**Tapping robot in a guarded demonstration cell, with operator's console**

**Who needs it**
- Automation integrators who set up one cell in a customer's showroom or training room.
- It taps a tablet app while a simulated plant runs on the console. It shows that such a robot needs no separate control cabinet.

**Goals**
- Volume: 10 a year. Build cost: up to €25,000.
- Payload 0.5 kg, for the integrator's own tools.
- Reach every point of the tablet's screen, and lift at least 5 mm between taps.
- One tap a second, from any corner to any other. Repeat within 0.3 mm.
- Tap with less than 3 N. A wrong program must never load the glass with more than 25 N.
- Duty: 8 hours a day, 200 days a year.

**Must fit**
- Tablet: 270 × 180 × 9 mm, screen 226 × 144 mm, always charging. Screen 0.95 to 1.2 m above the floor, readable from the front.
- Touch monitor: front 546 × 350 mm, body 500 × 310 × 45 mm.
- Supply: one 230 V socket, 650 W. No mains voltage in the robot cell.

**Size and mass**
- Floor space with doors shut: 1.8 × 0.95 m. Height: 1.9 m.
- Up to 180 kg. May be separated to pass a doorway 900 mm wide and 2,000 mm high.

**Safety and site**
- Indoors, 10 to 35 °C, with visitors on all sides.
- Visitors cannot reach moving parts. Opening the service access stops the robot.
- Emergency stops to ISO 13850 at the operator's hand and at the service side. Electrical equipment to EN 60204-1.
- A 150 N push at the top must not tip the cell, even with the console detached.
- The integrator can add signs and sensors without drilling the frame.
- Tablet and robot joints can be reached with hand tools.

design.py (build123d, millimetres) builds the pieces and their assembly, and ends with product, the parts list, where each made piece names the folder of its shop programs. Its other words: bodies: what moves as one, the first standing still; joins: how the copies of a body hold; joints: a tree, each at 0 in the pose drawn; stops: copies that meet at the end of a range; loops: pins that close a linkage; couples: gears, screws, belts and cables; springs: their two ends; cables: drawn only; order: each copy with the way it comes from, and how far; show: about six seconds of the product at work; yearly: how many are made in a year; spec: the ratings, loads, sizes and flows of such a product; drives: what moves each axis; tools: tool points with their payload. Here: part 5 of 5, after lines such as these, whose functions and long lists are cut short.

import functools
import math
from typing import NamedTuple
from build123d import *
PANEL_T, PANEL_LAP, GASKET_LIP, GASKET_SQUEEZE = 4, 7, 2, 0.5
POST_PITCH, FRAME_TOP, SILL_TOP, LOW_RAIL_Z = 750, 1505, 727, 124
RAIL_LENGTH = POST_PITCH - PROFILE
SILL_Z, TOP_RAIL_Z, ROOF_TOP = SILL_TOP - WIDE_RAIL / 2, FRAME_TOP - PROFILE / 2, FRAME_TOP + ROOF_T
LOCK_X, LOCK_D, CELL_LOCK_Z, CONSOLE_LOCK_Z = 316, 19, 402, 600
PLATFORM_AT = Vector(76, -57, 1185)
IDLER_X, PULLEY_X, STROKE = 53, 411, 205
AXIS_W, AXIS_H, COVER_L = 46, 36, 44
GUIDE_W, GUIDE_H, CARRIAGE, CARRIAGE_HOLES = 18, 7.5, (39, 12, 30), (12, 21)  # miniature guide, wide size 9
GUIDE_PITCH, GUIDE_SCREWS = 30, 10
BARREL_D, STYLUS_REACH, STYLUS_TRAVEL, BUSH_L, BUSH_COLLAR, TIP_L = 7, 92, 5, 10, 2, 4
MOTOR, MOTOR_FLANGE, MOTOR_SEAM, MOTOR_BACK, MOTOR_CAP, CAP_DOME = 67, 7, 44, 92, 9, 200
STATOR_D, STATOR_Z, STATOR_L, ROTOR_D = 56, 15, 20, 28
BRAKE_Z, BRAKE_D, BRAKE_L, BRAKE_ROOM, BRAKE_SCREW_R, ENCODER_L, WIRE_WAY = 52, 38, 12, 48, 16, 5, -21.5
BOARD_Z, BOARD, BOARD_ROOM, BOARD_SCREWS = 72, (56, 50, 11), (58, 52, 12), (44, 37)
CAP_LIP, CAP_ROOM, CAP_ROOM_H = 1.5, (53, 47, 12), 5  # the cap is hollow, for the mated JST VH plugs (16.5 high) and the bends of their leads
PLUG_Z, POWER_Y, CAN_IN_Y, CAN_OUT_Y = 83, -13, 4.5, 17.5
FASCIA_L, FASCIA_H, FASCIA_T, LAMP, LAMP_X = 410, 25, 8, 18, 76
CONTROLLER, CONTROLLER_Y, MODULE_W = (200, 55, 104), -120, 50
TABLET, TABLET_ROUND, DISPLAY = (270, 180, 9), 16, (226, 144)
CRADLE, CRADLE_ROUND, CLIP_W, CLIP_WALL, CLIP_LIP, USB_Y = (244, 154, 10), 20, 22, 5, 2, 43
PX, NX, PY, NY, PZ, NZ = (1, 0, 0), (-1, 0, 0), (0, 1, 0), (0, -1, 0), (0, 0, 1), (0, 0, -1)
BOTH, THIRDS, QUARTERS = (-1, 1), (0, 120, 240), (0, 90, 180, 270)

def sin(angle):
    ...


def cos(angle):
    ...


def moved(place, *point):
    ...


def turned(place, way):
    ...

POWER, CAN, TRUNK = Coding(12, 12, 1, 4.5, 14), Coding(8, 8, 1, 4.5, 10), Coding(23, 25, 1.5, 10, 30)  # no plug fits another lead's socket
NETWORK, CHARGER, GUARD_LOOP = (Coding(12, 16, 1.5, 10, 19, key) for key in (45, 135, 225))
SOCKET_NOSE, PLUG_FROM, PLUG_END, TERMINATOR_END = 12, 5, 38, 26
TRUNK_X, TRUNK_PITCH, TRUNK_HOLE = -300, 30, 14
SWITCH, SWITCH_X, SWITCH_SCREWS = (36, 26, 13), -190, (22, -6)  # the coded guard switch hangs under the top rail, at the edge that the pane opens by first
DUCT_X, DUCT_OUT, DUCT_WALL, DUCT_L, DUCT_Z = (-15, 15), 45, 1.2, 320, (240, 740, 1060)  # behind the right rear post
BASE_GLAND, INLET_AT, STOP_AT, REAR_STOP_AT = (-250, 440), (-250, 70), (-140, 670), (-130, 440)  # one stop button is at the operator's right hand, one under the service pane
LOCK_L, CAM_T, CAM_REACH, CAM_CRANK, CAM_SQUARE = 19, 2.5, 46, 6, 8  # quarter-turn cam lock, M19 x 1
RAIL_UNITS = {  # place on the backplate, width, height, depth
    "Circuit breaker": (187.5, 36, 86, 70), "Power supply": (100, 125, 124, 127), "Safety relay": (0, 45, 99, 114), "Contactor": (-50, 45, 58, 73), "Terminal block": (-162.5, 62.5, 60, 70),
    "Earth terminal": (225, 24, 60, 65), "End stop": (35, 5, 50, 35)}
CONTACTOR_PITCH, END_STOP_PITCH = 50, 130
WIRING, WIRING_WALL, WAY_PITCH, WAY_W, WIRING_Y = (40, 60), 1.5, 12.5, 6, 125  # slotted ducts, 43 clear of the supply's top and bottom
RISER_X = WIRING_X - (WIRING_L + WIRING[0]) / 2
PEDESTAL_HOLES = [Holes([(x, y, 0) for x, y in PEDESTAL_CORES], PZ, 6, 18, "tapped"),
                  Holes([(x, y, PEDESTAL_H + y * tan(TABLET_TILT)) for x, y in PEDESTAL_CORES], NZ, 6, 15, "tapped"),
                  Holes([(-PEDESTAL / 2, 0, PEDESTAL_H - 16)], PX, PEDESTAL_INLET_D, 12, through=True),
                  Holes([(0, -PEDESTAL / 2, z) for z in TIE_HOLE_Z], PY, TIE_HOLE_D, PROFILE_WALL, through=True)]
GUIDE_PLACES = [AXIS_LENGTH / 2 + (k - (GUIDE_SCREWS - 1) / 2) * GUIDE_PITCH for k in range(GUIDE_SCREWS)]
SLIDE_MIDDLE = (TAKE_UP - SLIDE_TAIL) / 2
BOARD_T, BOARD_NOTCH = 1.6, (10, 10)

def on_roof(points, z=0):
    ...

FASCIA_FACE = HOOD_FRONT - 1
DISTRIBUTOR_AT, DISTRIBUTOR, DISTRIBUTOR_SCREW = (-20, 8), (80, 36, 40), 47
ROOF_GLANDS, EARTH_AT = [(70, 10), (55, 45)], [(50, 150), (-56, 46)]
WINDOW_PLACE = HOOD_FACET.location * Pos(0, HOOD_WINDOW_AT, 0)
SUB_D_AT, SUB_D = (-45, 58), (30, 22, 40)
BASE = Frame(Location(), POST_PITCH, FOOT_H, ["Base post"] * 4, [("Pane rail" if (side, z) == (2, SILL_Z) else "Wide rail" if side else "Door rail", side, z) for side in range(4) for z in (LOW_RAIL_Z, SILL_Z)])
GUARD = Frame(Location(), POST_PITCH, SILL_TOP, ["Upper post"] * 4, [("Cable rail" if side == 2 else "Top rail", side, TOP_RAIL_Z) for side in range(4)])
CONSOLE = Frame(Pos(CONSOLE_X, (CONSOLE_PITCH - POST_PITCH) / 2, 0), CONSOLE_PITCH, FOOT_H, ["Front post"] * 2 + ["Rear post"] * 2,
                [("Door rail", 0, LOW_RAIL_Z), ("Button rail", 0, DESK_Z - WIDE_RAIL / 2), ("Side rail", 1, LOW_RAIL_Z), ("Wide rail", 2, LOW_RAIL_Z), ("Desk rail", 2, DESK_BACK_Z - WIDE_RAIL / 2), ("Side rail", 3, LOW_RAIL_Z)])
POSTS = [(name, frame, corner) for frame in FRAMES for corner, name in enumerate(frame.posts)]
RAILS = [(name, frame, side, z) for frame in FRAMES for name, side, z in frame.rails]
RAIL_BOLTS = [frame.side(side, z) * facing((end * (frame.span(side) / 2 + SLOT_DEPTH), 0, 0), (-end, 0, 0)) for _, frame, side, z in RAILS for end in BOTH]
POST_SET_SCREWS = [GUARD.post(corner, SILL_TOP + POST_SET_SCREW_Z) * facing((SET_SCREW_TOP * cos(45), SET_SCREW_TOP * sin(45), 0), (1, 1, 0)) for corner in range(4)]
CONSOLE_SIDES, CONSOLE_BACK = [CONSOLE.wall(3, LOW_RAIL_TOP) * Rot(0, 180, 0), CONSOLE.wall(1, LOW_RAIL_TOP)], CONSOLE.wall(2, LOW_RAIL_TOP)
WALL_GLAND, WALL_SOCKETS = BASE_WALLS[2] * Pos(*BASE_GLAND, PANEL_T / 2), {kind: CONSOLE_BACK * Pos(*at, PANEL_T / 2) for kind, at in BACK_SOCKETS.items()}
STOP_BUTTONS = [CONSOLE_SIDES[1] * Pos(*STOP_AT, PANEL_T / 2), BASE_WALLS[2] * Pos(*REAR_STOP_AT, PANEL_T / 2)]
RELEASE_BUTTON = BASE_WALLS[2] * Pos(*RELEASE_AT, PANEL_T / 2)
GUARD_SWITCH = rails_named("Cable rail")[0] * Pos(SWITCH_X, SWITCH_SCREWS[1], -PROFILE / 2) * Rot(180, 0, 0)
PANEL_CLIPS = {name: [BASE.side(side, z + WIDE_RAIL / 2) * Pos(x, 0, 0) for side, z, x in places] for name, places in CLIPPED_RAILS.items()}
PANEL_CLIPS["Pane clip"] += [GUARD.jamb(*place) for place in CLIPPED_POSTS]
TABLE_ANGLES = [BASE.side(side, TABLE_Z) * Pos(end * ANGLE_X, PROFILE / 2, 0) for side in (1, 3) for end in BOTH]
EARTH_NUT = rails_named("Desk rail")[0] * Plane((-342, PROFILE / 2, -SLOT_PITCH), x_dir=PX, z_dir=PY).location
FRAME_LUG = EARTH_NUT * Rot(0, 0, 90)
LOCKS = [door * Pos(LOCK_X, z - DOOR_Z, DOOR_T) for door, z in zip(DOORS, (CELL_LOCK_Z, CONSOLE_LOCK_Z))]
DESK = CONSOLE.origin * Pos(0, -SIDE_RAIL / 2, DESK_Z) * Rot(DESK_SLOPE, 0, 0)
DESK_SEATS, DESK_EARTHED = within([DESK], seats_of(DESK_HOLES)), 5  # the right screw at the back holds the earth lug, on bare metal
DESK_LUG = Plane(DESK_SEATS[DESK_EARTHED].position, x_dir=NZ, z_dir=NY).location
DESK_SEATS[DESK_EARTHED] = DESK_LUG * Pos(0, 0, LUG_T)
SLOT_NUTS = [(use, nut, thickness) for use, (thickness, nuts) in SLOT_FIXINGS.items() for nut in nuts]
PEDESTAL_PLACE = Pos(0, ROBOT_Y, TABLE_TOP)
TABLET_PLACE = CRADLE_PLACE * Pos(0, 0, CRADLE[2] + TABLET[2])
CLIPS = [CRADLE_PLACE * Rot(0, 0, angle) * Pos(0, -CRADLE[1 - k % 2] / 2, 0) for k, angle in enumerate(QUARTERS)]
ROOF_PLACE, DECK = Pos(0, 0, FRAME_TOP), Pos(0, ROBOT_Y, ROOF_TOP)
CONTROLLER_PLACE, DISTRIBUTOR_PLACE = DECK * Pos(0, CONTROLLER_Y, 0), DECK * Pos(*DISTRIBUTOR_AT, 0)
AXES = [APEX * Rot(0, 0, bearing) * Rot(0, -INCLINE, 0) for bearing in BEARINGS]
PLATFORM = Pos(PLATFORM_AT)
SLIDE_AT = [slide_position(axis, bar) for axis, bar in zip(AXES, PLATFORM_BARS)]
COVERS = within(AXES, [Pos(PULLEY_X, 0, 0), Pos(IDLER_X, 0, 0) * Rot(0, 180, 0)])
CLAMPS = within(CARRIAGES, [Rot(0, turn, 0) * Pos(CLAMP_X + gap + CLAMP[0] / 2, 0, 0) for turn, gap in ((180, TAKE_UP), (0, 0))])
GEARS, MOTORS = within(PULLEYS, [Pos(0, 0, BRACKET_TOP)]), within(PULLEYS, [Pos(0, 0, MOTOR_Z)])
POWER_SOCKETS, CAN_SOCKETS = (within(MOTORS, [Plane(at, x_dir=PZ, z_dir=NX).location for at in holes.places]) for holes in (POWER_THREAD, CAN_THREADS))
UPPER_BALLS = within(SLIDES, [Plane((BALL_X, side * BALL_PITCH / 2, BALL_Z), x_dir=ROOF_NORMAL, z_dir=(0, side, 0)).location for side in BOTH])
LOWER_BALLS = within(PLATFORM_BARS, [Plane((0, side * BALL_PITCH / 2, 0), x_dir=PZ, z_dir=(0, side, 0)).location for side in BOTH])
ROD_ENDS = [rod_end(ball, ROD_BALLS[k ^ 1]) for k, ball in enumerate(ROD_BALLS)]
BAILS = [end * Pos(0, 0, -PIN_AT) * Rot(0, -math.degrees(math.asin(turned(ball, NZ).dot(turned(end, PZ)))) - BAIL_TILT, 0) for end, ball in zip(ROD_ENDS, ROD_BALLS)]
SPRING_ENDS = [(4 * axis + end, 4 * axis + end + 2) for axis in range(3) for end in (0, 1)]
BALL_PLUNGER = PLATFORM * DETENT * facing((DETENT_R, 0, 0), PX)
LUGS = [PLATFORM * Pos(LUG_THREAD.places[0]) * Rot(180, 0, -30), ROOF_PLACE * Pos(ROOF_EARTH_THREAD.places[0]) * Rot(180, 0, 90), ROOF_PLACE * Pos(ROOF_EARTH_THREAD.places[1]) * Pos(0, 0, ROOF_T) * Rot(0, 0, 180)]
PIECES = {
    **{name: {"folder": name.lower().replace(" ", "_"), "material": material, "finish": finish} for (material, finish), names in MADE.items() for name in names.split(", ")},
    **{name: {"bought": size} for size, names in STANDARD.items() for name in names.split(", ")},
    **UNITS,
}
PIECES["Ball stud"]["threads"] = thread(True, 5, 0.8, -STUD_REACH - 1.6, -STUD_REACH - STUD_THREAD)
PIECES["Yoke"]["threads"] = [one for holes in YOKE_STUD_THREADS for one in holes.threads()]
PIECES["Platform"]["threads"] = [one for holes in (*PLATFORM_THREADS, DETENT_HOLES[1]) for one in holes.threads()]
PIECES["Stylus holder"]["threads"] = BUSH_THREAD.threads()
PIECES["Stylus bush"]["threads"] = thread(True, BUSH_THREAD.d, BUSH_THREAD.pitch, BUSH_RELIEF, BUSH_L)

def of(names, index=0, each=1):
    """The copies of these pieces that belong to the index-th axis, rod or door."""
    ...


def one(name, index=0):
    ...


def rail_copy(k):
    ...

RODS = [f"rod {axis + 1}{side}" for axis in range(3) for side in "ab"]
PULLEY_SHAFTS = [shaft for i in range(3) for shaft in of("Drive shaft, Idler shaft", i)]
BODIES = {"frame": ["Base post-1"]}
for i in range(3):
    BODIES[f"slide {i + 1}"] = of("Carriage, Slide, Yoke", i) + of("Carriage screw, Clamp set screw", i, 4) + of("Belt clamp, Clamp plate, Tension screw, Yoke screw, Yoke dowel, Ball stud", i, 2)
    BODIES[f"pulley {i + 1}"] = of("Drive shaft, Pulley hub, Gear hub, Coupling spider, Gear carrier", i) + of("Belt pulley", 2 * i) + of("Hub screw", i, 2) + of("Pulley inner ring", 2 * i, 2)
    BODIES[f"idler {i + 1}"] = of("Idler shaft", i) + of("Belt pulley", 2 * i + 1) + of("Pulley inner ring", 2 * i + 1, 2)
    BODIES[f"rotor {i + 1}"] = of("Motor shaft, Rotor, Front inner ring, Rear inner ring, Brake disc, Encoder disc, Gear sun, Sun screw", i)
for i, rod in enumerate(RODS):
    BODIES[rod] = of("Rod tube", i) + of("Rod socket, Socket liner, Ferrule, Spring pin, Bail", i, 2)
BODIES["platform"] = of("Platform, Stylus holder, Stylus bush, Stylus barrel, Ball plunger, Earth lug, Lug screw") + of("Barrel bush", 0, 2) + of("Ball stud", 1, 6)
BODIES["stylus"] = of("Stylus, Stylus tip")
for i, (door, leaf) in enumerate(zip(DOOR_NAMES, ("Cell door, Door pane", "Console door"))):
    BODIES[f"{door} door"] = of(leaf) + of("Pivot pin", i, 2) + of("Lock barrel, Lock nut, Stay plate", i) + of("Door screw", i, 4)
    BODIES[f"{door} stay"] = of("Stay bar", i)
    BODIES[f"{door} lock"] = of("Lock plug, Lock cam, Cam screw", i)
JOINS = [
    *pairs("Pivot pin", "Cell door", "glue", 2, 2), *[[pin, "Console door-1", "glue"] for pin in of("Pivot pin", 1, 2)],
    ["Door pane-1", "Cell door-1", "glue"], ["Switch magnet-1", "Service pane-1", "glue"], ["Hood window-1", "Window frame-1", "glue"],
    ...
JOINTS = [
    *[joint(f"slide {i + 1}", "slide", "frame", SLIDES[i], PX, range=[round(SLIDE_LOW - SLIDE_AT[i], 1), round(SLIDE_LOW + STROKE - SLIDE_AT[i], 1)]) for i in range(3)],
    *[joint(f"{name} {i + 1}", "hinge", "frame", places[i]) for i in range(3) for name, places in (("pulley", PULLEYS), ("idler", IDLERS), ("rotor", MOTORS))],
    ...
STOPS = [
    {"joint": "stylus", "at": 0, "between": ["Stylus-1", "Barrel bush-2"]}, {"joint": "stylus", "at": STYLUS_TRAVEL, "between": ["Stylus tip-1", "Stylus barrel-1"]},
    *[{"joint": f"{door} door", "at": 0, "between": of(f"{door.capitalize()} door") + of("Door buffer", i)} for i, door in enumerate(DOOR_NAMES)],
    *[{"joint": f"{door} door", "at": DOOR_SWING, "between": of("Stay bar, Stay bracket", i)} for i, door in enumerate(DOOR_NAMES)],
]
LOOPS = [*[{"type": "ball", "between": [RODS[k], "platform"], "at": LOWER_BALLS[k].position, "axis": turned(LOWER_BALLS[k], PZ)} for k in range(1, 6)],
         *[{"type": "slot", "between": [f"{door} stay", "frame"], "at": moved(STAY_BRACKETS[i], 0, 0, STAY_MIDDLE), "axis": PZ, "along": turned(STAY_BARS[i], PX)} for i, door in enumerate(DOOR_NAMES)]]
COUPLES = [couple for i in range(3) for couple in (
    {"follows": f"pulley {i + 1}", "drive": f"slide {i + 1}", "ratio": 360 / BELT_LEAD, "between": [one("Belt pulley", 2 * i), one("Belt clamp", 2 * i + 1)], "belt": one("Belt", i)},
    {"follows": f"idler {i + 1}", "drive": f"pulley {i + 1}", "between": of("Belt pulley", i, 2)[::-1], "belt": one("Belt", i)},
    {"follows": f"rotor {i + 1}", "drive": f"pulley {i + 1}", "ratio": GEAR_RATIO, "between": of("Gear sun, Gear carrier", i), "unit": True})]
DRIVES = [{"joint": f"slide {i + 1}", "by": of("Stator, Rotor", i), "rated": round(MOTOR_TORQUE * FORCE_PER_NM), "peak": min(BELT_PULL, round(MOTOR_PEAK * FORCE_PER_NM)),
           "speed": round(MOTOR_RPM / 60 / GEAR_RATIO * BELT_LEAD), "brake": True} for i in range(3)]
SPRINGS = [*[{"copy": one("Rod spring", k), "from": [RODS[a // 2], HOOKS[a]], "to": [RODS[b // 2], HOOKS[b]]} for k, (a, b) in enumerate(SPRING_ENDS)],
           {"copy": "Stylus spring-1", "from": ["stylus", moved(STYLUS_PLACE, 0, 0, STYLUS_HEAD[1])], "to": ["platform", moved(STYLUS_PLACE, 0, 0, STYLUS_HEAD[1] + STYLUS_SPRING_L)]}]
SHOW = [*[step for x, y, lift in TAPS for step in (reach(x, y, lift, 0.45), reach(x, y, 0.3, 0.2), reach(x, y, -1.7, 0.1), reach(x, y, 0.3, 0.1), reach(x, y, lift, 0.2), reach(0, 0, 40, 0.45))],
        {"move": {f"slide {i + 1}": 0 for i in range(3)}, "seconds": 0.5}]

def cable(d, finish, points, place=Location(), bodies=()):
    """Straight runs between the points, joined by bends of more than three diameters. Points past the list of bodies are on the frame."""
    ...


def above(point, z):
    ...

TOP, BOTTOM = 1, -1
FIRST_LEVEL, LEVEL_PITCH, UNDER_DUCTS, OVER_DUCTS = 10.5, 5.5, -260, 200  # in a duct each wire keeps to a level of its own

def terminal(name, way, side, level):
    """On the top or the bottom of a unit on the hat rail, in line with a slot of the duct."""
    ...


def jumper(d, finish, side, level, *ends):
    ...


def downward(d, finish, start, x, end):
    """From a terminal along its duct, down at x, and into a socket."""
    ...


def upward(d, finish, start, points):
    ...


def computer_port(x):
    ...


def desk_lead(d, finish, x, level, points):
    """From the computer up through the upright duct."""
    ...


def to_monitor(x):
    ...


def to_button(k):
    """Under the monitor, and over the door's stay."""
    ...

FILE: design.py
def to_lug(lug, length):
    return [moved(lug, x, 0, 1.5) for x in (length + 14, length)]


def inlet_pin(x):
    return moved(CONSOLE_BACK, INLET_AT[0] + x, INLET_AT[1], PANEL_T / 2 - 30)


def trunk_pin(k):
    return moved(WALL_SOCKETS[TRUNK], (1.5 - k) * LEVEL_PITCH, 0, -TRUNK.tail)


def wall_lead(kind, z):
    """On the axis of a socket in the console's back."""
    return moved(WALL_SOCKETS[kind], 0, 0, z)


LANES = {TRUNK: (382.5, 410, 190), NETWORK: (372.5, 406, 172), CHARGER: (364.5, 407, 160), GUARD_LOOP: (364.5, 414, 150)}  # place in the post's duct, and height at which each lead turns up


def to_duct(kind):
    """From a plug at the console, round behind the cell's rear post and up through its lowest duct."""
    out, (x, y, z) = wall_lead(kind, PLUG_END + 60), LANES[kind]
    return [wall_lead(kind, PLUG_END), out, (out.X - 20, 260, z), (480, y, z), (x, y, z), (x, y, DUCT_Z[0] + DUCT_L + 40)]


def through_rail(kind, x, out):
    """From the top of the ducts, in through the top rail."""
    lane, y, _ = LANES[kind]
    return [(lane, y, DUCT_Z[-1] + DUCT_L + 15), (lane, out, TOP_RAIL_Z), (x, out, TOP_RAIL_Z), (x, 330, TOP_RAIL_Z)]


def under_gland(k, drop):
    return on_roof([ROOF_GLANDS[k]], FRAME_TOP - drop)[0]


def in_gland(angle, z):
    """Three leads share the gland in the base's back."""
    return moved(WALL_GLAND, 2.8 * cos(angle), 2.8 * sin(angle), z)


def plug_lead(socket, length):
    """Out of a drive's plug, on the deck's own axes."""
    return [moved(DECK.inverse() * socket, 0, 0, z) for z in (PLUG_END, PLUG_END + length)]


def fuse_way(k):
    return Vector(DISTRIBUTOR_AT[0] + 15 * (k - 2), DISTRIBUTOR_AT[1], DISTRIBUTOR[2] + 8)


def computer_lead(kind, x):
    port = computer_port(x)
    return [port, port + Vector(0, 22, 0), wall_lead(kind, -40), wall_lead(kind, -kind.tail)]


BOARD_PADS = {"power": (-10, -19), "feeds": (22.5, -10.8), "bus": (-12.5, 21), "phases": (21.8, 2), "brake": (-14.6, -5.6), "encoder": (-14.6, 7)}  # pin rows of the board's plugs
VH_PITCH, XH_PITCH, PH_PITCH = 3.96, 2.5, 2  # JST VH, XH and PH
PAD_Z, SOCKET_TAIL, POWER_LEAD = BOARD_Z + BOARD_T, POWER.tail - MOTOR / 2, 1.8
OVER_PLUGS = MOTOR_BACK + CAP_ROOM_H - 1  # where the heavy leads cross, a full bend above the VH plugs

def drive_leads(motor):
    """Inside a drive, each lead comes down into its pin of a plug on the board."""
    def into(plug, x, y, z):
        pin = (BOARD_PADS[plug][0] + x, BOARD_PADS[plug][1] + y)
        return [above(pin, z), above(pin, PAD_Z)]

    leads = []
    row = lambda finishes: [(k - finishes.count(" ") / 2, finish) for k, finish in enumerate(finishes.split())]
    for k, finish in row("red blue"):
        y = POWER_Y + k * (POWER_LEAD + 0.4)
        leads.append(cable(POWER_LEAD, finish, [(SOCKET_TAIL, y, PLUG_Z), (-23, y, PLUG_Z), (-23, y, OVER_PLUGS), *into("power", k * VH_PITCH, 0, OVER_PLUGS)], motor))
    for k, finish in row("white black"):  # logic and brake feed
        y, z = POWER_Y - 1.6 * k, 89.5 + k
        leads.append(cable(1.2, finish, [(SOCKET_TAIL, y, PLUG_Z - 2.5), (-18, y, PLUG_Z - 2.5), (-18, y, z), (10, y, z), *into("feeds", k * XH_PITCH, 0, z)], motor))
    for side, middle in zip(BOTH, (CAN_IN_Y, CAN_OUT_Y)):  # both bus sockets are crimped into one plug
        for k, finish in row("yellow green black"):
            y = middle - 1.4 * k
            leads.append(cable(1, finish, [(SOCKET_TAIL, y, PLUG_Z), (-24.5, y, PLUG_Z), *into("bus", k * PH_PITCH, side / 2, 88)], motor))
    for plug, middle, z, finishes in (("brake", -3.4, BRAKE_Z + 4, "red black"), ("encoder", 2.6, BRAKE_Z + BRAKE_L + 2, "black white green yellow red")):
        for k, finish in row(finishes):
            y = middle + 0.8 * k
            leads.append(cable(0.8, finish, [(-math.sqrt((BRAKE_D / 2) ** 2 - y**2), y, z), (-22.4, y, z), (-22.4, y, 85), *into(plug, 0, k * PH_PITCH, 85)], motor))
    for angle, pin, finish in zip(THIRDS, (0, 1, -1), ("white", "brown", "grey")):
        way = (WIRE_WAY + 1.1 * cos(angle), 1.1 * sin(angle))
        leads.append(cable(POWER_LEAD, finish, [above(way, STATOR_Z + STATOR_L + 4.5), above(way, OVER_PLUGS), *into("phases", 0, pin * VH_PITCH, OVER_PLUGS)], motor))
    return leads


USB_START, PEDESTAL_INLET = moved(TABLET_PLACE, -TABLET[0] / 2 - 20, USB_Y, -4), moved(PEDESTAL_PLACE, *PEDESTAL_HOLES[2].places[0])
BREAKER, SUPPLY, RELAY, CONTACTOR, BLOCK, EARTH, _ = RAIL_UNITS
SECOND = -CONTACTOR_PITCH / WAY_PITCH  # the second contactor's middle way
STOP_TAIL, SWITCH_TAIL = moved(STOP_BUTTONS[0], 0, 0, -40), moved(GUARD_SWITCH, -SWITCH[0] / 2, 0, SWITCH[2] / 2)
TRUNK_INLET, SHARED_INLET = -TRUNK_X - TRUNK_PITCH, -TRUNK_X  # Ethernet and the guard switch's lead share a grommet

# Supply rails
#   230 V 10 A: mains inlet with switch and fuse, circuit breaker, power supply, which stands upright between the vents.
#   Earth: from the inlet straight to the earth terminal, whose foot bonds hat rail and backplate. From there a wire each goes to the power supply, the console's frame and its desk top,
#     and through trunk and distributor to the cell's roof. The lugs are serrated, and the frame's threads, the sawn ends and the desk's screw seats are masked, so that bare metal meets.
#   24 V for the bridges: power supply (40 A), 20 A fuse, two contactors in series, trunk, distributor, one 10 A way for each drive. The three take 19 A at their rating.
#   24 V for the logic, always on: 2 A fuse, trunk, distributor; the drives' boards, and the controller, which switches the lamp.
#   24 V for the brakes: 1 A fuse, instant contacts of the safety relay, trunk, distributor, each drive's brake. No board can feed it from the bridge.
#   24 V for the console, always on: 6 A fuse; safety relay, computer and monitor.
#   The trunk has 3 x 4 mm2 (bridges, 0 V, earth) and 3 x 1 mm2 (logic, brakes, stop signal). The fuses hold its 0 V core to 23 A, which 4 mm2 bears in a closed duct.
#   Both stop buttons and the service pane's guard switch lie in series in both channels of the safety relay. It cuts the brakes' feed at once, whatever the firmware does;
#     the boards see that and stop under power, and 0.1 s later both contactors drop. The release button bridges the brakes' contacts only, while it is held.
#   In each drive the board feeds the stator (three phases, 7 A rated, held to 8 A), switches the brake (24 V 0.25 A) and feeds the encoder (5 V).
#   Each drive takes its three feeds and 0 V on an L-coded M12 socket, and CAN in and out on two M8 sockets. CAN runs from the controller to drives 3, 2 and 1, with 120 ohms in the first plug and in the terminator.
#   The computer takes the monitor's touch lead and the start and stop buttons; the third button resets the safety relay. Ethernet runs from the computer to the controller, and USB (5 V 2 A) to the tablet.
CABLES = [
    # Mains and earth
    *[downward(2.8, finish, start, start.X, inlet_pin(x)) for finish, start, x in (("brown", terminal(BREAKER, -1, BOTTOM, 5), 10), ("blue", terminal(BREAKER, 1, BOTTOM, 4), 0), ("green", terminal(EARTH, 0, BOTTOM, 3), -10))],
    jumper(2.8, "brown", TOP, 7, (BREAKER, -1), (SUPPLY, 4)), jumper(2.8, "blue", TOP, 6, (BREAKER, 1), (SUPPLY, 3)), jumper(2.8, "green", TOP, 1, (EARTH, 0), (SUPPLY, 2)),
    upward(2.8, "green", terminal(EARTH, 0, TOP, 3), to_lug(FRAME_LUG, 16)), upward(2.8, "green", terminal(EARTH, 0, TOP, 5), to_lug(DESK_LUG, 12)),
    downward(4, "green", terminal(EARTH, 0, BOTTOM, 1), -125, trunk_pin(3)),
    cable(2.8, "green", [DISTRIBUTOR_PLACE.position + Vector(-DISTRIBUTOR[0] / 2, 14, 25), DISTRIBUTOR_PLACE.position + Vector(-DISTRIBUTOR[0] / 2 - 28, 14, 25), moved(LUGS[2], 26, 0, 1.5), moved(LUGS[2], 11, 0, 1.5)]),
    # From the supply through fuses and contactors to the trunk
    jumper(5, "red", BOTTOM, 7, (SUPPLY, -4), (BLOCK, 2)), jumper(5, "blue", BOTTOM, 6, (SUPPLY, -3), (BLOCK, 1)),
    jumper(4, "red", TOP, 7, (BLOCK, 2), (CONTACTOR, SECOND)), jumper(4, "red", BOTTOM, 5, (CONTACTOR, SECOND), (CONTACTOR, 0)),
    downward(4, "red", terminal(CONTACTOR, 0, TOP, 6), RISER_X, trunk_pin(0)), downward(4, "blue", terminal(BLOCK, -1, BOTTOM, 5), -175, trunk_pin(1)),
    jumper(5, "grey", TOP, 4, (BLOCK, 0), (RELAY, -1)), downward(5, "grey", terminal(RELAY, 1, BOTTOM, 0), -162.5, trunk_pin(2)),
    # The stop circuit
    jumper(3.5, "black", TOP, 3, (BLOCK, 1), (RELAY, 0)), jumper(3.5, "grey", BOTTOM, 4, (RELAY, -1), (CONTACTOR, 1)), jumper(3.5, "grey", BOTTOM, 3, (RELAY, 0), (CONTACTOR, SECOND + 1)),
    upward(5, "yellow", terminal(RELAY, 1, TOP, 5), [STOP_TAIL + Vector(*step) for step in ((-25, 240, 0), (-25, 0, 0), (0, 0, 0))]), upward(3.5, "grey", terminal(RELAY, 1, TOP, 7), to_button(2)),
    downward(4, "yellow", terminal(RELAY, 1, BOTTOM, 2), -187.5, wall_lead(GUARD_LOOP, -GUARD_LOOP.tail)),
    cable(4, "yellow", [*to_duct(GUARD_LOOP), in_gland(210, 50), in_gland(210, -80), *[moved(STOP_BUTTONS[1], 4, 0, z) for z in (-80, -40)]]),
    cable(4, "yellow", [SWITCH_TAIL, (SHARED_INLET + 3.5, SWITCH_TAIL.Y, SWITCH_TAIL.Z), (SHARED_INLET + 3.5, 330, SWITCH_TAIL.Z), *reversed(through_rail(GUARD_LOOP, SHARED_INLET + 3.5, 412.5)),
                        above(LANES[GUARD_LOOP], 650), in_gland(330, 65), in_gland(330, -65), *[moved(STOP_BUTTONS[1], -4, 0, z) for z in (-65, -40)]]),
    *[cable(1.8, finish, [*[moved(RELEASE_BUTTON, 0, y, z) for z in (-34, -52)], *[moved(STOP_BUTTONS[1], 0, y, z) for z in (-52, -40)]]) for y, finish in ((-5, "red"), (5, "black"))],
    # Computer and monitor: their supplies, video, touch, and the start and stop buttons
    downward(4, "black", terminal(BLOCK, -2, TOP, 3), RISER_X, computer_port(85)), upward(4, "black", terminal(BLOCK, -1, TOP, 2), to_monitor(-90)),
    desk_lead(7, "black", 45, 1, to_monitor(-130)), desk_lead(4, "black", 30, 3, to_monitor(-175)),
    *[desk_lead(3.5, "grey", x, level, to_button(k)) for k, (x, level) in enumerate(((10, 7), (20, 5)))],
    # From the console to the cell
    cable(11, "black", [*to_duct(TRUNK)[:-1], *through_rail(TRUNK, TRUNK_INLET, 433), (230, 240, FRAME_TOP - 38), under_gland(0, 38), moved(DECK, *ROOF_GLANDS[0], 100), DECK.position + above(fuse_way(3), 100), DECK.position + fuse_way(3)]),
    cable(6, "green", computer_lead(NETWORK, -30)), cable(4, "black", computer_lead(CHARGER, -80)),
    cable(6, "green", [*to_duct(NETWORK)[:-1], *through_rail(NETWORK, SHARED_INLET - 2, 419), under_gland(1, 20),
                       *[moved(DECK, *point) for point in ((*ROOF_GLANDS[1], 60), (15, 85, 60), (-40, 85, 60), (-126, 10, 60), (-126, -159, 60), (-75, -159, 93), (-40, -159, 93), (-40, CONTROLLER_Y - 9, 93))]]),
    cable(4, "black", [USB_START, USB_START + Vector(-14, 0, 0), USB_START + Vector(-14, -22, -14), PEDESTAL_INLET + Vector(-100, 0, 8), PEDESTAL_INLET + Vector(-30, 0, 0), above(PEDESTAL_PLACE.position, PEDESTAL_INLET.Z),
                       above(PEDESTAL_PLACE.position, 660), (WALL_GLAND.position.X, 280, 660), in_gland(90, -50), in_gland(90, 40), *reversed(to_duct(CHARGER))]),
    # Under the hood
    cable(6, "black", [fuse_way(4), above(fuse_way(4), 78), (85, -5, 70), (132, -40, 50), (130, -92, 50), *reversed(plug_lead(POWER_SOCKETS[0], 16))], DECK),
    cable(6, "black", [fuse_way(1), above(fuse_way(1), 90), (22, 105, 90), *reversed(plug_lead(POWER_SOCKETS[1], 20))], DECK),
    cable(6, "black", [fuse_way(0), above(fuse_way(0), 90), (-112, -38, 90), *reversed(plug_lead(POWER_SOCKETS[2], 20))], DECK),
    cable(4, "grey", [fuse_way(2), above(fuse_way(2), 102), (-80, -10, 102), (-123, -35, 75), (-123, -150, 75), (-60, -150, 62), (-14, -150, 62), (-14, CONTROLLER_Y - 9, 62)], DECK),
    cable(4, "violet", [(SUB_D_AT[0], CONTROLLER_Y - 11, SUB_D_AT[1] - SUB_D[2] / 2), (SUB_D_AT[0], CONTROLLER_Y - 11, 15), (-135, CONTROLLER_Y - 11, 15), (-135, -85, 45), *reversed(plug_lead(CAN_SOCKETS[4], 14))], DECK),
    cable(4, "violet", [*plug_lead(CAN_SOCKETS[5], 14), (-140, -90, 66), (-135, -40, 66), (-90, 35, 72), (-22, 115, 75), *reversed(plug_lead(CAN_SOCKETS[2], 14))], DECK),
    cable(4, "violet", [*plug_lead(CAN_SOCKETS[3], 18), (-17, 110, 105), (45, 85, 105), (105, 10, 100), (122, -48, 92), *reversed(plug_lead(CAN_SOCKETS[0], 12))], DECK),
    *[cable(1.5, finish, [(LAMP_X + x, 24 - FASCIA_FACE, FASCIA_H / 2), (LAMP_X + x, -150, FASCIA_H / 2), (33 + x, -142, 45), (33 + x, CONTROLLER_Y - 7, 45)], DECK) for x, finish in ((-1.5, "red"), (1.5, "blue"))],
    *[lead for motor in MOTORS for lead in drive_leads(motor)],
    cable(1.5, "black", [moved(LUGS[0], 11, 0, 1.5), moved(LUGS[0], 17, 0, 1.5), moved(PLATFORM, 48, 27, -26), moved(PLATFORM, 66, 36, -6), moved(ROD_ENDS[5], -7, -7, -30), moved(ROD_ENDS[5], -6, 0, -60), moved(ROD_ENDS[4], -6, 0, -60),
                         moved(ROD_ENDS[4], -22, 0, -30), (100, 100, 1352), (84, 10, 1395), moved(LUGS[1], 25, 0, 1.5), moved(LUGS[1], 11, 0, 1.5)], bodies=["platform"] * 4 + [RODS[2]] * 4),
]

# ---------------------------------------------------------------- order of assembly


def put(names, way, travel, place=Location()):
    return {"put": names, "from": turned(place, way), "travel": travel}


def led(names, *path, place=Location()):
    return {"put": names, "path": [turned(place, move) for move in path]}


def group(name, steps, way, travel, place=Location()):
    return [{"group": name, "steps": steps}, put([f"@{name}"], way, travel, place)]


def hammer_nut(name, place, *way_out):
    """Into its slot lengthwise, and a quarter turn."""
    return {**led([name], turned(place, (0, 0, 20)), *way_out), "turn": {"at": place.position, "axis": turned(place, PZ), "angle": 90}}


def slot_steps(use, steps, *way_out, only=slice(None)):
    """The nuts go into their slots, then the steps bring what they hold, and the screws follow."""
    nuts = [(k, nut) for k, (name, nut, _) in enumerate(SLOT_NUTS) if name == use][only]
    return [*[hammer_nut(one("Slot nut", k), nut, *way_out) for k, nut in nuts], *steps, *[led(of("Slot screw", k), turned(nut, (0, 0, 40)), *way_out) for k, nut in nuts]]


def first(names):
    return {"put": names}


def glazed(name, sheet, gasket, more=()):
    # The gasket is cut from the roll and pushed onto the sheet's edge all round
    return {"group": name, "steps": [first([sheet]), {"put": [gasket], "in_place": "wound"}, *more]}


def frame_steps(title, frame, sides, across):
    """A side is built on one post and closed by the other; what runs across slides onto the left side, and the right side closes the frame."""
    numbers = [[k for k, rail in enumerate(RAILS) if rail[1] is frame and rail[2] == side] for side in range(4)]
    ends = lambda name, side, which=(0, 1): [one(name, 2 * k + end) for k in numbers[side] for end in which]

    def post_steps(corner):
        k = next(k for k, post in enumerate(POSTS) if post[1] is frame and post[2] == corner)
        place = frame.post(corner, 0)
        foot = [] if frame is GUARD else [put([one("Foot", corner + 4 * (frame is CONSOLE))], NZ, 20)]
        return [first([one(POSTS[k][0], sum(post[0] == POSTS[k][0] for post in POSTS[:k]))]), *foot,
                put(ends("Connector bolt", corner, [0]), PX, 30, place), put(ends("Connector bolt", corner - 1, [1]), PY, 30, place)]

    def side_steps(side, infill):
        place = frame.side(side, 0)
        return [*post_steps(side), put([rail_copy(k) for k in numbers[side]], PX, 50, place), infill, put([f"@{infill['group']}"], PX, 800, place),
                *group(f"{title} post {side}", post_steps((side + 1) % 4), PX, 50, place), put(ends("Connector set screw", side), PY, 30, place)]

    def tightened(k):
        """Under the floor from below, under the table through the doorway, else from above."""
        _, _, side, z = RAILS[k]
        way_out = [(0, 0, -z - 20)] if z == LOW_RAIL_Z else [(0, 0, -200), (0, -POST_PITCH - 100, 0)] if frame is BASE else [(0, 0, 250)]
        return led(of("Connector set screw", k, 2), (0, 30 * (1 - side), 0), *way_out)

    return [*side_steps(3, sides[0]), put([rail_copy(k) for k in numbers[0] + numbers[2]], PX, 50), *across,
            *group(f"{title} right side", side_steps(1, sides[1]), PX, 50), *[tightened(k) for k in numbers[0] + numbers[2]]]


def door_steps(i, leaf):
    """The cam is hooked into the post's slot, the heel swung in, and the pins are driven through the rails."""
    steps = [first([leaf]), *([] if i else [put(["Door pane-1"], PY, 20)]), put(of("Lock barrel, Lock plug", i), NY, 30), put(of("Lock nut", i), PY, 20), put(of("Lock cam", i), PY, 20), put(of("Cam screw", i), PY, 20)]
    doorway = [(0, 0, -100), (0, -200, 0)]
    stay = slot_steps("stay", [led(of("Stay plate, Stay bar, Stay bracket", i), (0, 30, 0), *doorway)], *doorway, only=slice(2 * i, 2 * i + 2))
    opened = {name: (0, -300, 0) for name in [*[name for step in steps for name in step["put"]], *of("Pivot pin", i, 2)]}
    hooked = {"at": moved(LOCKS[i], RAIL_LENGTH / 2 - LOCK_X + 1, 0, CAM_CRANK - LOCK_L), "axis": PZ, "angle": 3.5}
    return [*stay, led(of("Door buffer", i), (0, 0, 20), (0, -100, 0)), led(of("Pivot washer", i), (0, 0, 5), (0, -100, 0)), {"group": leaf, "steps": steps},
            {**led([f"@{leaf}"], (-12, -1, 0), (0, -100, 0)), "turn": hooked}, put([one("Pivot pin", 2 * i)], NZ, 110), put([one("Pivot pin", 2 * i + 1)], PZ, 110),
            {**led(of("Door screw", i, 4), (0, 20, 0), (0, 0, -100), (0, -80, 0)), "aside": opened}]


def slid_in(infill):
    return [infill, put([f"@{infill['group']}"], PX, 800)]


def stop_steps(k):
    return [put(of("Stop button", k), PZ, 50, STOP_BUTTONS[k]), put(of("Stop button nut", k), NZ, 50, STOP_BUTTONS[k])]


def clip_steps(name, *way_out):
    return [led(of(name, k), turned(clip, (0, 0, 10)), turned(clip, (0, 40, 0)), *way_out) for k, clip in enumerate(PANEL_CLIPS[name])]


def angle_steps():
    """Under the table, through the doorway."""
    way_out = [(0, 0, -200), (0, -POST_PITCH - 100, 0)]
    return slot_steps("angle", [led(of(name, k), *way_out) for k in range(len(TABLE_ANGLES)) for name in ("Table angle", "Table screw")], *way_out)


def drive_steps(i):
    on = lambda names, way, travel, each=1: put(of(names, i, each), way, travel, AXES[i])
    bus_plugs = ["CAN plug-1", "CAN terminator-1", *of("CAN plug", 0, 5)[1:]]
    rotor = [first(of("Motor shaft", i)), on("Rotor", PZ, 60), on("Front inner ring, Front outer ring", NZ, 30), on("Rear inner ring, Rear outer ring", PZ, 30)]
    return [first(of("Motor housing", i)), on("Stator", PZ, 40), *group(f"rotor shaft {i + 1}", rotor, PZ, 70, AXES[i]), on("Electronics housing", PZ, 40),
            on("Brake, Brake disc", PZ, 50), on("Brake screw", PZ, 60, 3), on("Encoder, Encoder disc", PZ, 40), on("Encoder screw", PZ, 40, 2), on("Driver board", PZ, 30), on("Board screw", PZ, 30, 4),
            on("Drive socket", NX, 20), on("CAN socket", NX, 20, 2), on("Motor cap", PZ, 20), on("Tie screw", PZ, 70, 4),
            on("Gear housing, Gear carrier, Gear sun", NZ, 30), on("Flange screw", NZ, 80, 4), on("Sun screw", PY, 50), on("Gear plug", PY, 20), on("Gear hub", NZ, 20), put([one("Hub screw", 2 * i + 1)], PY, 30, AXES[i]),
            on("Drive bracket", NZ, 40), on("Gear screw", NZ, 110, 4),
            # The leads are drawn out through the hood's notch, and plugged in the open before the drive goes on
            put(of("Drive plug", i) + bus_plugs[2 * i:2 * i + 2], NX, 20, AXES[i])]


def cover_steps(k):
    on = lambda names, way, travel, each=1: put(of(names, k, each), way, travel, COVERS[k])
    wheel = [first([PULLEY_SHAFTS[k]]), on("Belt pulley", NZ, 30),
             *[put(of("Pulley inner ring, Pulley outer ring", 2 * k + end), way, 40, COVERS[k]) for end, way in enumerate((NZ, PZ))]]
    return [first(of("End cover", k)), *group(f"wheel {k + 1}", wheel, PZ, 50, COVERS[k]), on("Retaining ring", PZ, 30), on("Buffer", NX, 20, 2), on("Cover dowel", NX, 10, 2), on("Cover cap", NY, 10),
            put(of("Sealing disc", k), NZ, 10, AXES[k // 2]), put(of("Centring ring", k), PZ, 20, AXES[k // 2])]


def axis_steps(i):
    on = lambda names, way, travel, each=1: put(of(names, i, each), way, travel, AXES[i])
    lower, upper = 2 * i, 2 * i + 1
    clamp = lambda k: {"group": f"clamp {k + 1}", "steps": [first(of("Belt clamp", k)), put(of("Clamp plate", k), NX, 30, CLAMPS[k]), put(of("Clamp set screw", k, 2), PY, 10, CLAMPS[k])]}
    slide = [first(of("Slide", i)), clamp(upper), put([f"@clamp {upper + 1}"], PX, 30, AXES[i]), put(of("Tension screw", upper), PX, 40, AXES[i])]
    out_of_channel = lambda names: led(names, (-35, 0, 0), (0, -30, 0), place=AXES[i])
    covers = [step for k in (2 * i, 2 * i + 1) for step in (*group(f"cover {k + 1}", cover_steps(k), PX, 20, COVERS[k]), put(of("Cover screw", k, 4), PX, 60, COVERS[k]))]
    screws = of("Guide screw", i, GUIDE_SCREWS)
    covered = [screw for screw, x in zip(screws, GUIDE_PLACES) if abs(IDLER_X + COVER_L / 2 + x - SLIDE_AT[i] - SLIDE_MIDDLE) < CARRIAGE[0] / 2 + 4]
    guide = [on("Guide rail, Carriage", NY, 30), put([screw for screw in screws if screw not in covered], NY, 30, AXES[i]),
             {**put(covered, NY, 30, AXES[i]), "aside": {one("Carriage", i): turned(AXES[i], (-60, 0, 0))}}]
    return [first(of("Axis profile", i)), *guide, *group(f"slide block {i + 1}", slide, NY, 30, AXES[i]), on("Carriage screw", NY, 30, 4), *covers,
            # The belt's first end goes in with the upper clamp. Turning the pulleys carries the other end round, and it is clamped before the lower clamp goes in
            clamp(lower), out_of_channel([f"@clamp {lower + 1}"]), {"put": of("Belt", i), "in_place": "threaded"}, out_of_channel(of("Tension screw", lower)),
            on("Yoke dowel", NY, 20, 2), on("Yoke", NY, 70), on("Yoke screw", NY, 30, 2),
            *[put(of("Ball stud", k), PZ, 20, UPPER_BALLS[k]) for k in (2 * i, 2 * i + 1)],
            on("Pulley hub", PZ, 20), put([one("Hub screw", 2 * i)], PY, 30, AXES[i]), on("Coupling spider", PZ, 20)]


def rod_steps(k):
    steps = [first(of("Rod tube", k))]
    for n in (2 * k, 2 * k + 1):
        socket = [first(of("Rod socket", n)), put(of("Socket liner", n), PX, 10, ROD_ENDS[n])]
        steps += [put(of("Ferrule", n), PZ, 20, ROD_ENDS[n]), *group(f"rod end {n + 1}", socket, PZ, 40, ROD_ENDS[n]), put(of("Bail", n), PX, 30, BAILS[n]), put(of("Spring pin", n), PY, 30, ROD_ENDS[n])]
    return group(f"{RODS[k]} set", steps, NX, 8, ROD_ENDS[2 * k])

def robot_steps():
    pen = [first(["Stylus barrel-1"]), put(["Stylus spring-1"], NZ, 60), *group("sprung pin", [first(["Stylus-1"]), put(["Barrel bush-2"], NZ, 50)], NZ, 50), put(["Barrel bush-1"], NZ, 20), put(["Stylus tip-1"], NZ, 10)]
    platform = [first(["Platform-1"]), *[put([one("Ball stud", 6 + k)], PZ, 15, ball) for k, ball in enumerate(LOWER_BALLS)], put(["Earth lug-1"], NZ, 10), put(["Lug screw-1"], NZ, 20),
                put(["Stylus holder-1"], NZ, 20), put(["Stylus bush-1"], NZ, 20), *group("pen", pen, NZ, 50), put(["Ball plunger-1"], PZ, 50, BALL_PLUNGER)]
    window = [first(["Window frame-1"]), put(of("Window magnet", 0, 4), NZ, 10, WINDOW_PLACE), put(["Hood window-1"], NZ, 10, WINDOW_PLACE)]
    steps = [first(["Roof plate-1"]), put(["Cable gland-2", "Trunk gland-1"], PZ, 20), put(["Earth lug-2"], NZ, 10), put(["Lug screw-2"], NZ, 20), put(["Earth lug-3"], PZ, 10), put(["Lug screw-3"], PZ, 20),
             *group("terminal", [first(["Controller-1"]), put(["Controller bracket-1"], PY, 20), put(of("Unit screw", 2, 2), PY, 20), put(["Bus plug-1"], NY, 20)], PZ, 30),
             put(["Distributor-1"], PZ, 30), put(of("Unit screw", 0, 4), PZ, 20), put(of("Hood pillar", 0, 3), PZ, 30), put(["Lamp fascia-1", *of("Fascia", 0, 2)], PZ, 30), put(of("Deck screw", 0, 9), NZ, 30),
             put(of("Lamp, Lamp lens"), NY, 40), put(["Ring nut-4"], PY, 20), *group("canopy", [first(["Hood-1"]), put(of("Hood magnet", 0, 4), PZ, 10, WINDOW_PLACE)], PZ, 150)]
    for i in range(3):
        steps += group(f"drive {i + 1}", drive_steps(i), PX, 100, AXES[i])
    steps += [put(["Hood lid-1"], PZ, 20), put(of("Hood screw", 0, 3), PZ, 20), *group("window", window, PZ, 30, WINDOW_PLACE)]
    steps += [put(of("Bracket screw", 0, 12), NZ, 30), put(of("Bracket dowel", 0, 6), NZ, 30), put(of("Gusset", 0, 3), PZ, 50), put(of("Gusset screw", 0, 3), NZ, 30)]
    for i in range(3):
        steps += [*group(f"axis {i + 1}", axis_steps(i), NZ, 100, AXES[i]), *([] if i else [put(["Tip hub-1"], PZ, 30, AXES[0])]), put(of("Mount screw", i, 4), NZ, 70, AXES[i])]
    steps += [*rod_steps(0), *group("effector", platform, PX, 8, ROD_ENDS[0]), *[step for k in range(1, 6) for step in rod_steps(k)]]
    return steps + [put([one("Rod spring", k)], NY, 30, ROD_ENDS[a]) for k, (a, _) in enumerate(SPRING_ENDS)]


STAND = [first(["Pedestal-1"]), put(["Pedestal grommet-1"], NX, 10), put(["Cradle-1"], PZ, 20), put(of("Cradle screw", 0, 4), PZ, 30), put(of("Tablet, Tablet screen"), PZ, 20), put(["Charging plug-1"], NX, 20),
         *[put(of(name, k), NY, 30, clip) for k, clip in enumerate(CLIPS) for name in ("Tablet clip", "Clip screw")]]
TABLE = [first(["Table-1"]), *group("stand", STAND, PZ, 20), put(of("Pedestal washer", 0, 4), NZ, 10), put(of("Pedestal screw", 0, 4), NZ, 50)]
SWITCHGEAR = [first(["Console shelf-1"]), put(["Backplate-1", "Computer-1"], PZ, 20), put(of("Shelf screw", 0, 7), PZ, 20), put(["Hat rail-1"], NY, 40), put(of("Hat screw", 0, 3), NY, 40),
              *[put([unit], PX, 600) for unit in ("Terminal block-1", "Contactor-2", "Contactor-1", "Safety relay-1", "End stop-1", "Power supply-1", "End stop-2", "Circuit breaker-1", "Earth terminal-1")],
              *[put([duct], NY, 150) for duct in of("Wiring duct", 0, 3) + of("Mains duct", 0, 2)]]
BACK_FITTINGS = [put(of("Trunk socket, Network socket, Charger socket, Guard socket"), PY, 20), put(["Trunk nut-1", *of("Gland nut", 0, 4)[1:]], NY, 20)]
REAR_FITTINGS = [put(["Cable gland-1"], PY, 20), put(["Gland nut-1"], NY, 20), *stop_steps(1), put(of("Push button, Button lens", 3), PY, 50), put(["Ring nut-5"], NY, 50)]
ORDER = [
    *frame_steps("base", BASE, [glazed(f"base wall {k + 1}", one("Base panel", k), one("Base gasket", k)) for k in (0, 1)],
                 [*slid_in(glazed("base rear", "Base back-1", "Base gasket-3", REAR_FITTINGS)), put(["Cell floor-1"], PX, 800), *group("work table", TABLE, PX, 800)]),
    *angle_steps(), *clip_steps("Panel clip", (0, -POST_PITCH - 100, 0)), *door_steps(0, "Cell door-1"),
    put(of("Joint plate", 0, 4), PZ, 20), put([one("Connector bolt", len(RAIL_BOLTS) + k) for k in range(4)], PZ, 30),
    *group("guard", frame_steps("guard", GUARD, [glazed(f"guard wall {k + 1}", one("Guard pane", k), one("Guard gasket", k)) for k in (2, 1)],
                                slid_in(glazed("guard wall 1", "Guard pane-1", "Guard gasket-1"))), PZ, 400),
    *[put([one("Connector set screw", len(RAIL_BOLTS) + k)], PZ, 30, place) for k, place in enumerate(POST_SET_SCREWS)], put(of("Post cap", 0, 4), PZ, 20), put(of("Rail grommet", 0, 2), PY, 50),
    *clip_steps("Pane clip", (0, 0, 900)), *[put(of("Cable duct", k), PY, 30) for k in range(3)],
    *group("robot", robot_steps(), PZ, 450), put(of("Roof screw", 0, 8) + of("Corner screw", 0, 4), PZ, 30),
    put(["Guard switch-1"], PY, 40), led(of("Switch screw", 0, 2), (0, 0, -40), (0, 100, 0)), *slot_steps("block", [put(of("Pane block", 0, 4), PY, 50)], (0, 100, 0)),
    put(["Service pane-1"], PY, 30), put(of("Pane screw", 0, 6) + of("Edge screw", 0, 4), PY, 50), put(["Switch magnet-1"], PY, 20),
    *group("console", [
        *frame_steps("console", CONSOLE, [glazed("console left", "Console side-1", "Side gasket-1"), glazed("console right", "Stop side-1", "Side gasket-2", stop_steps(0))],
                     [*slid_in(glazed("console rear", "Console back-1", "Back gasket-1", BACK_FITTINGS)), *slot_steps("backplate", group("switchgear", SWITCHGEAR, PX, 800), (0, 0, 200))]),
        put(["Mains inlet-1"], PY, 40), put(of("Slope rail", 0, 2), PZ, 200), put(of("Post cap", 1, 4), PZ, 20), put(of("Cap screw", 0, 4), PZ, 20), *[put(of("Push button, Button lens", k), NY, 50) for k in range(3)], put(of("Ring nut", 0, 3), PY, 50), put(["Desk top-1"], PZ, 200),
        led(["Desk lug-1"], (0, -25, 0), (0, 0, -220), (0, -600, 0)),
        *[led([one("Desk screw", k)], turned(seat, (0, 0, 25)), (0, 0, 800 - seat.position.Z), (0, -600, 0)) for k, seat in enumerate(DESK_SEATS)],
        hammer_nut("Earth nut-1", EARTH_NUT, (0, 0, -220), (0, -600, 0)), *[led([name], (0, -25, 0), (0, 0, -220), (0, -600, 0)) for name in ("Frame lug-1", "Earth screw-1")],
        put(of("Monitor, Monitor screen"), PZ, 60, DESK), led(of("Monitor screw", 0, 4), turned(DESK, (0, 0, -20)), (0, 0, -300), (0, -600, 0))], PX, 100),
    *door_steps(1, "Console door-1"),
    *slot_steps("link", [put(of("Link plate", 0, 2), NZ, 20)]),
    put(of("Trunk plug, Network plug, Charger plug, Guard plug"), PY, 30),
]

product = {
    "name": "Tripod robot cell with console",
    "yearly": 10,
    "pieces": PIECES,
    "bodies": BODIES,
    "joins": JOINS,
    "joints": JOINTS,
    "stops": STOPS,
    "loops": LOOPS,
    "couples": COUPLES,
    "drives": DRIVES,
    "tools": [{"on": "Platform-1", "at": PLATFORM_AT - Vector(0, 0, STYLUS_REACH), "payload_kg": 0.5}],
    "springs": SPRINGS,
    "cables": CABLES,
    "order": ORDER,
    "show": SHOW,
    "spec": {"grams": 150000, "volts": 230, "watts": 650,
             "loads": [{"on": "Roof plate-1", "newtons": 150, "way": PX}, {"on": "Tip hub-1", "newtons": 290, "way": NZ}]},
}
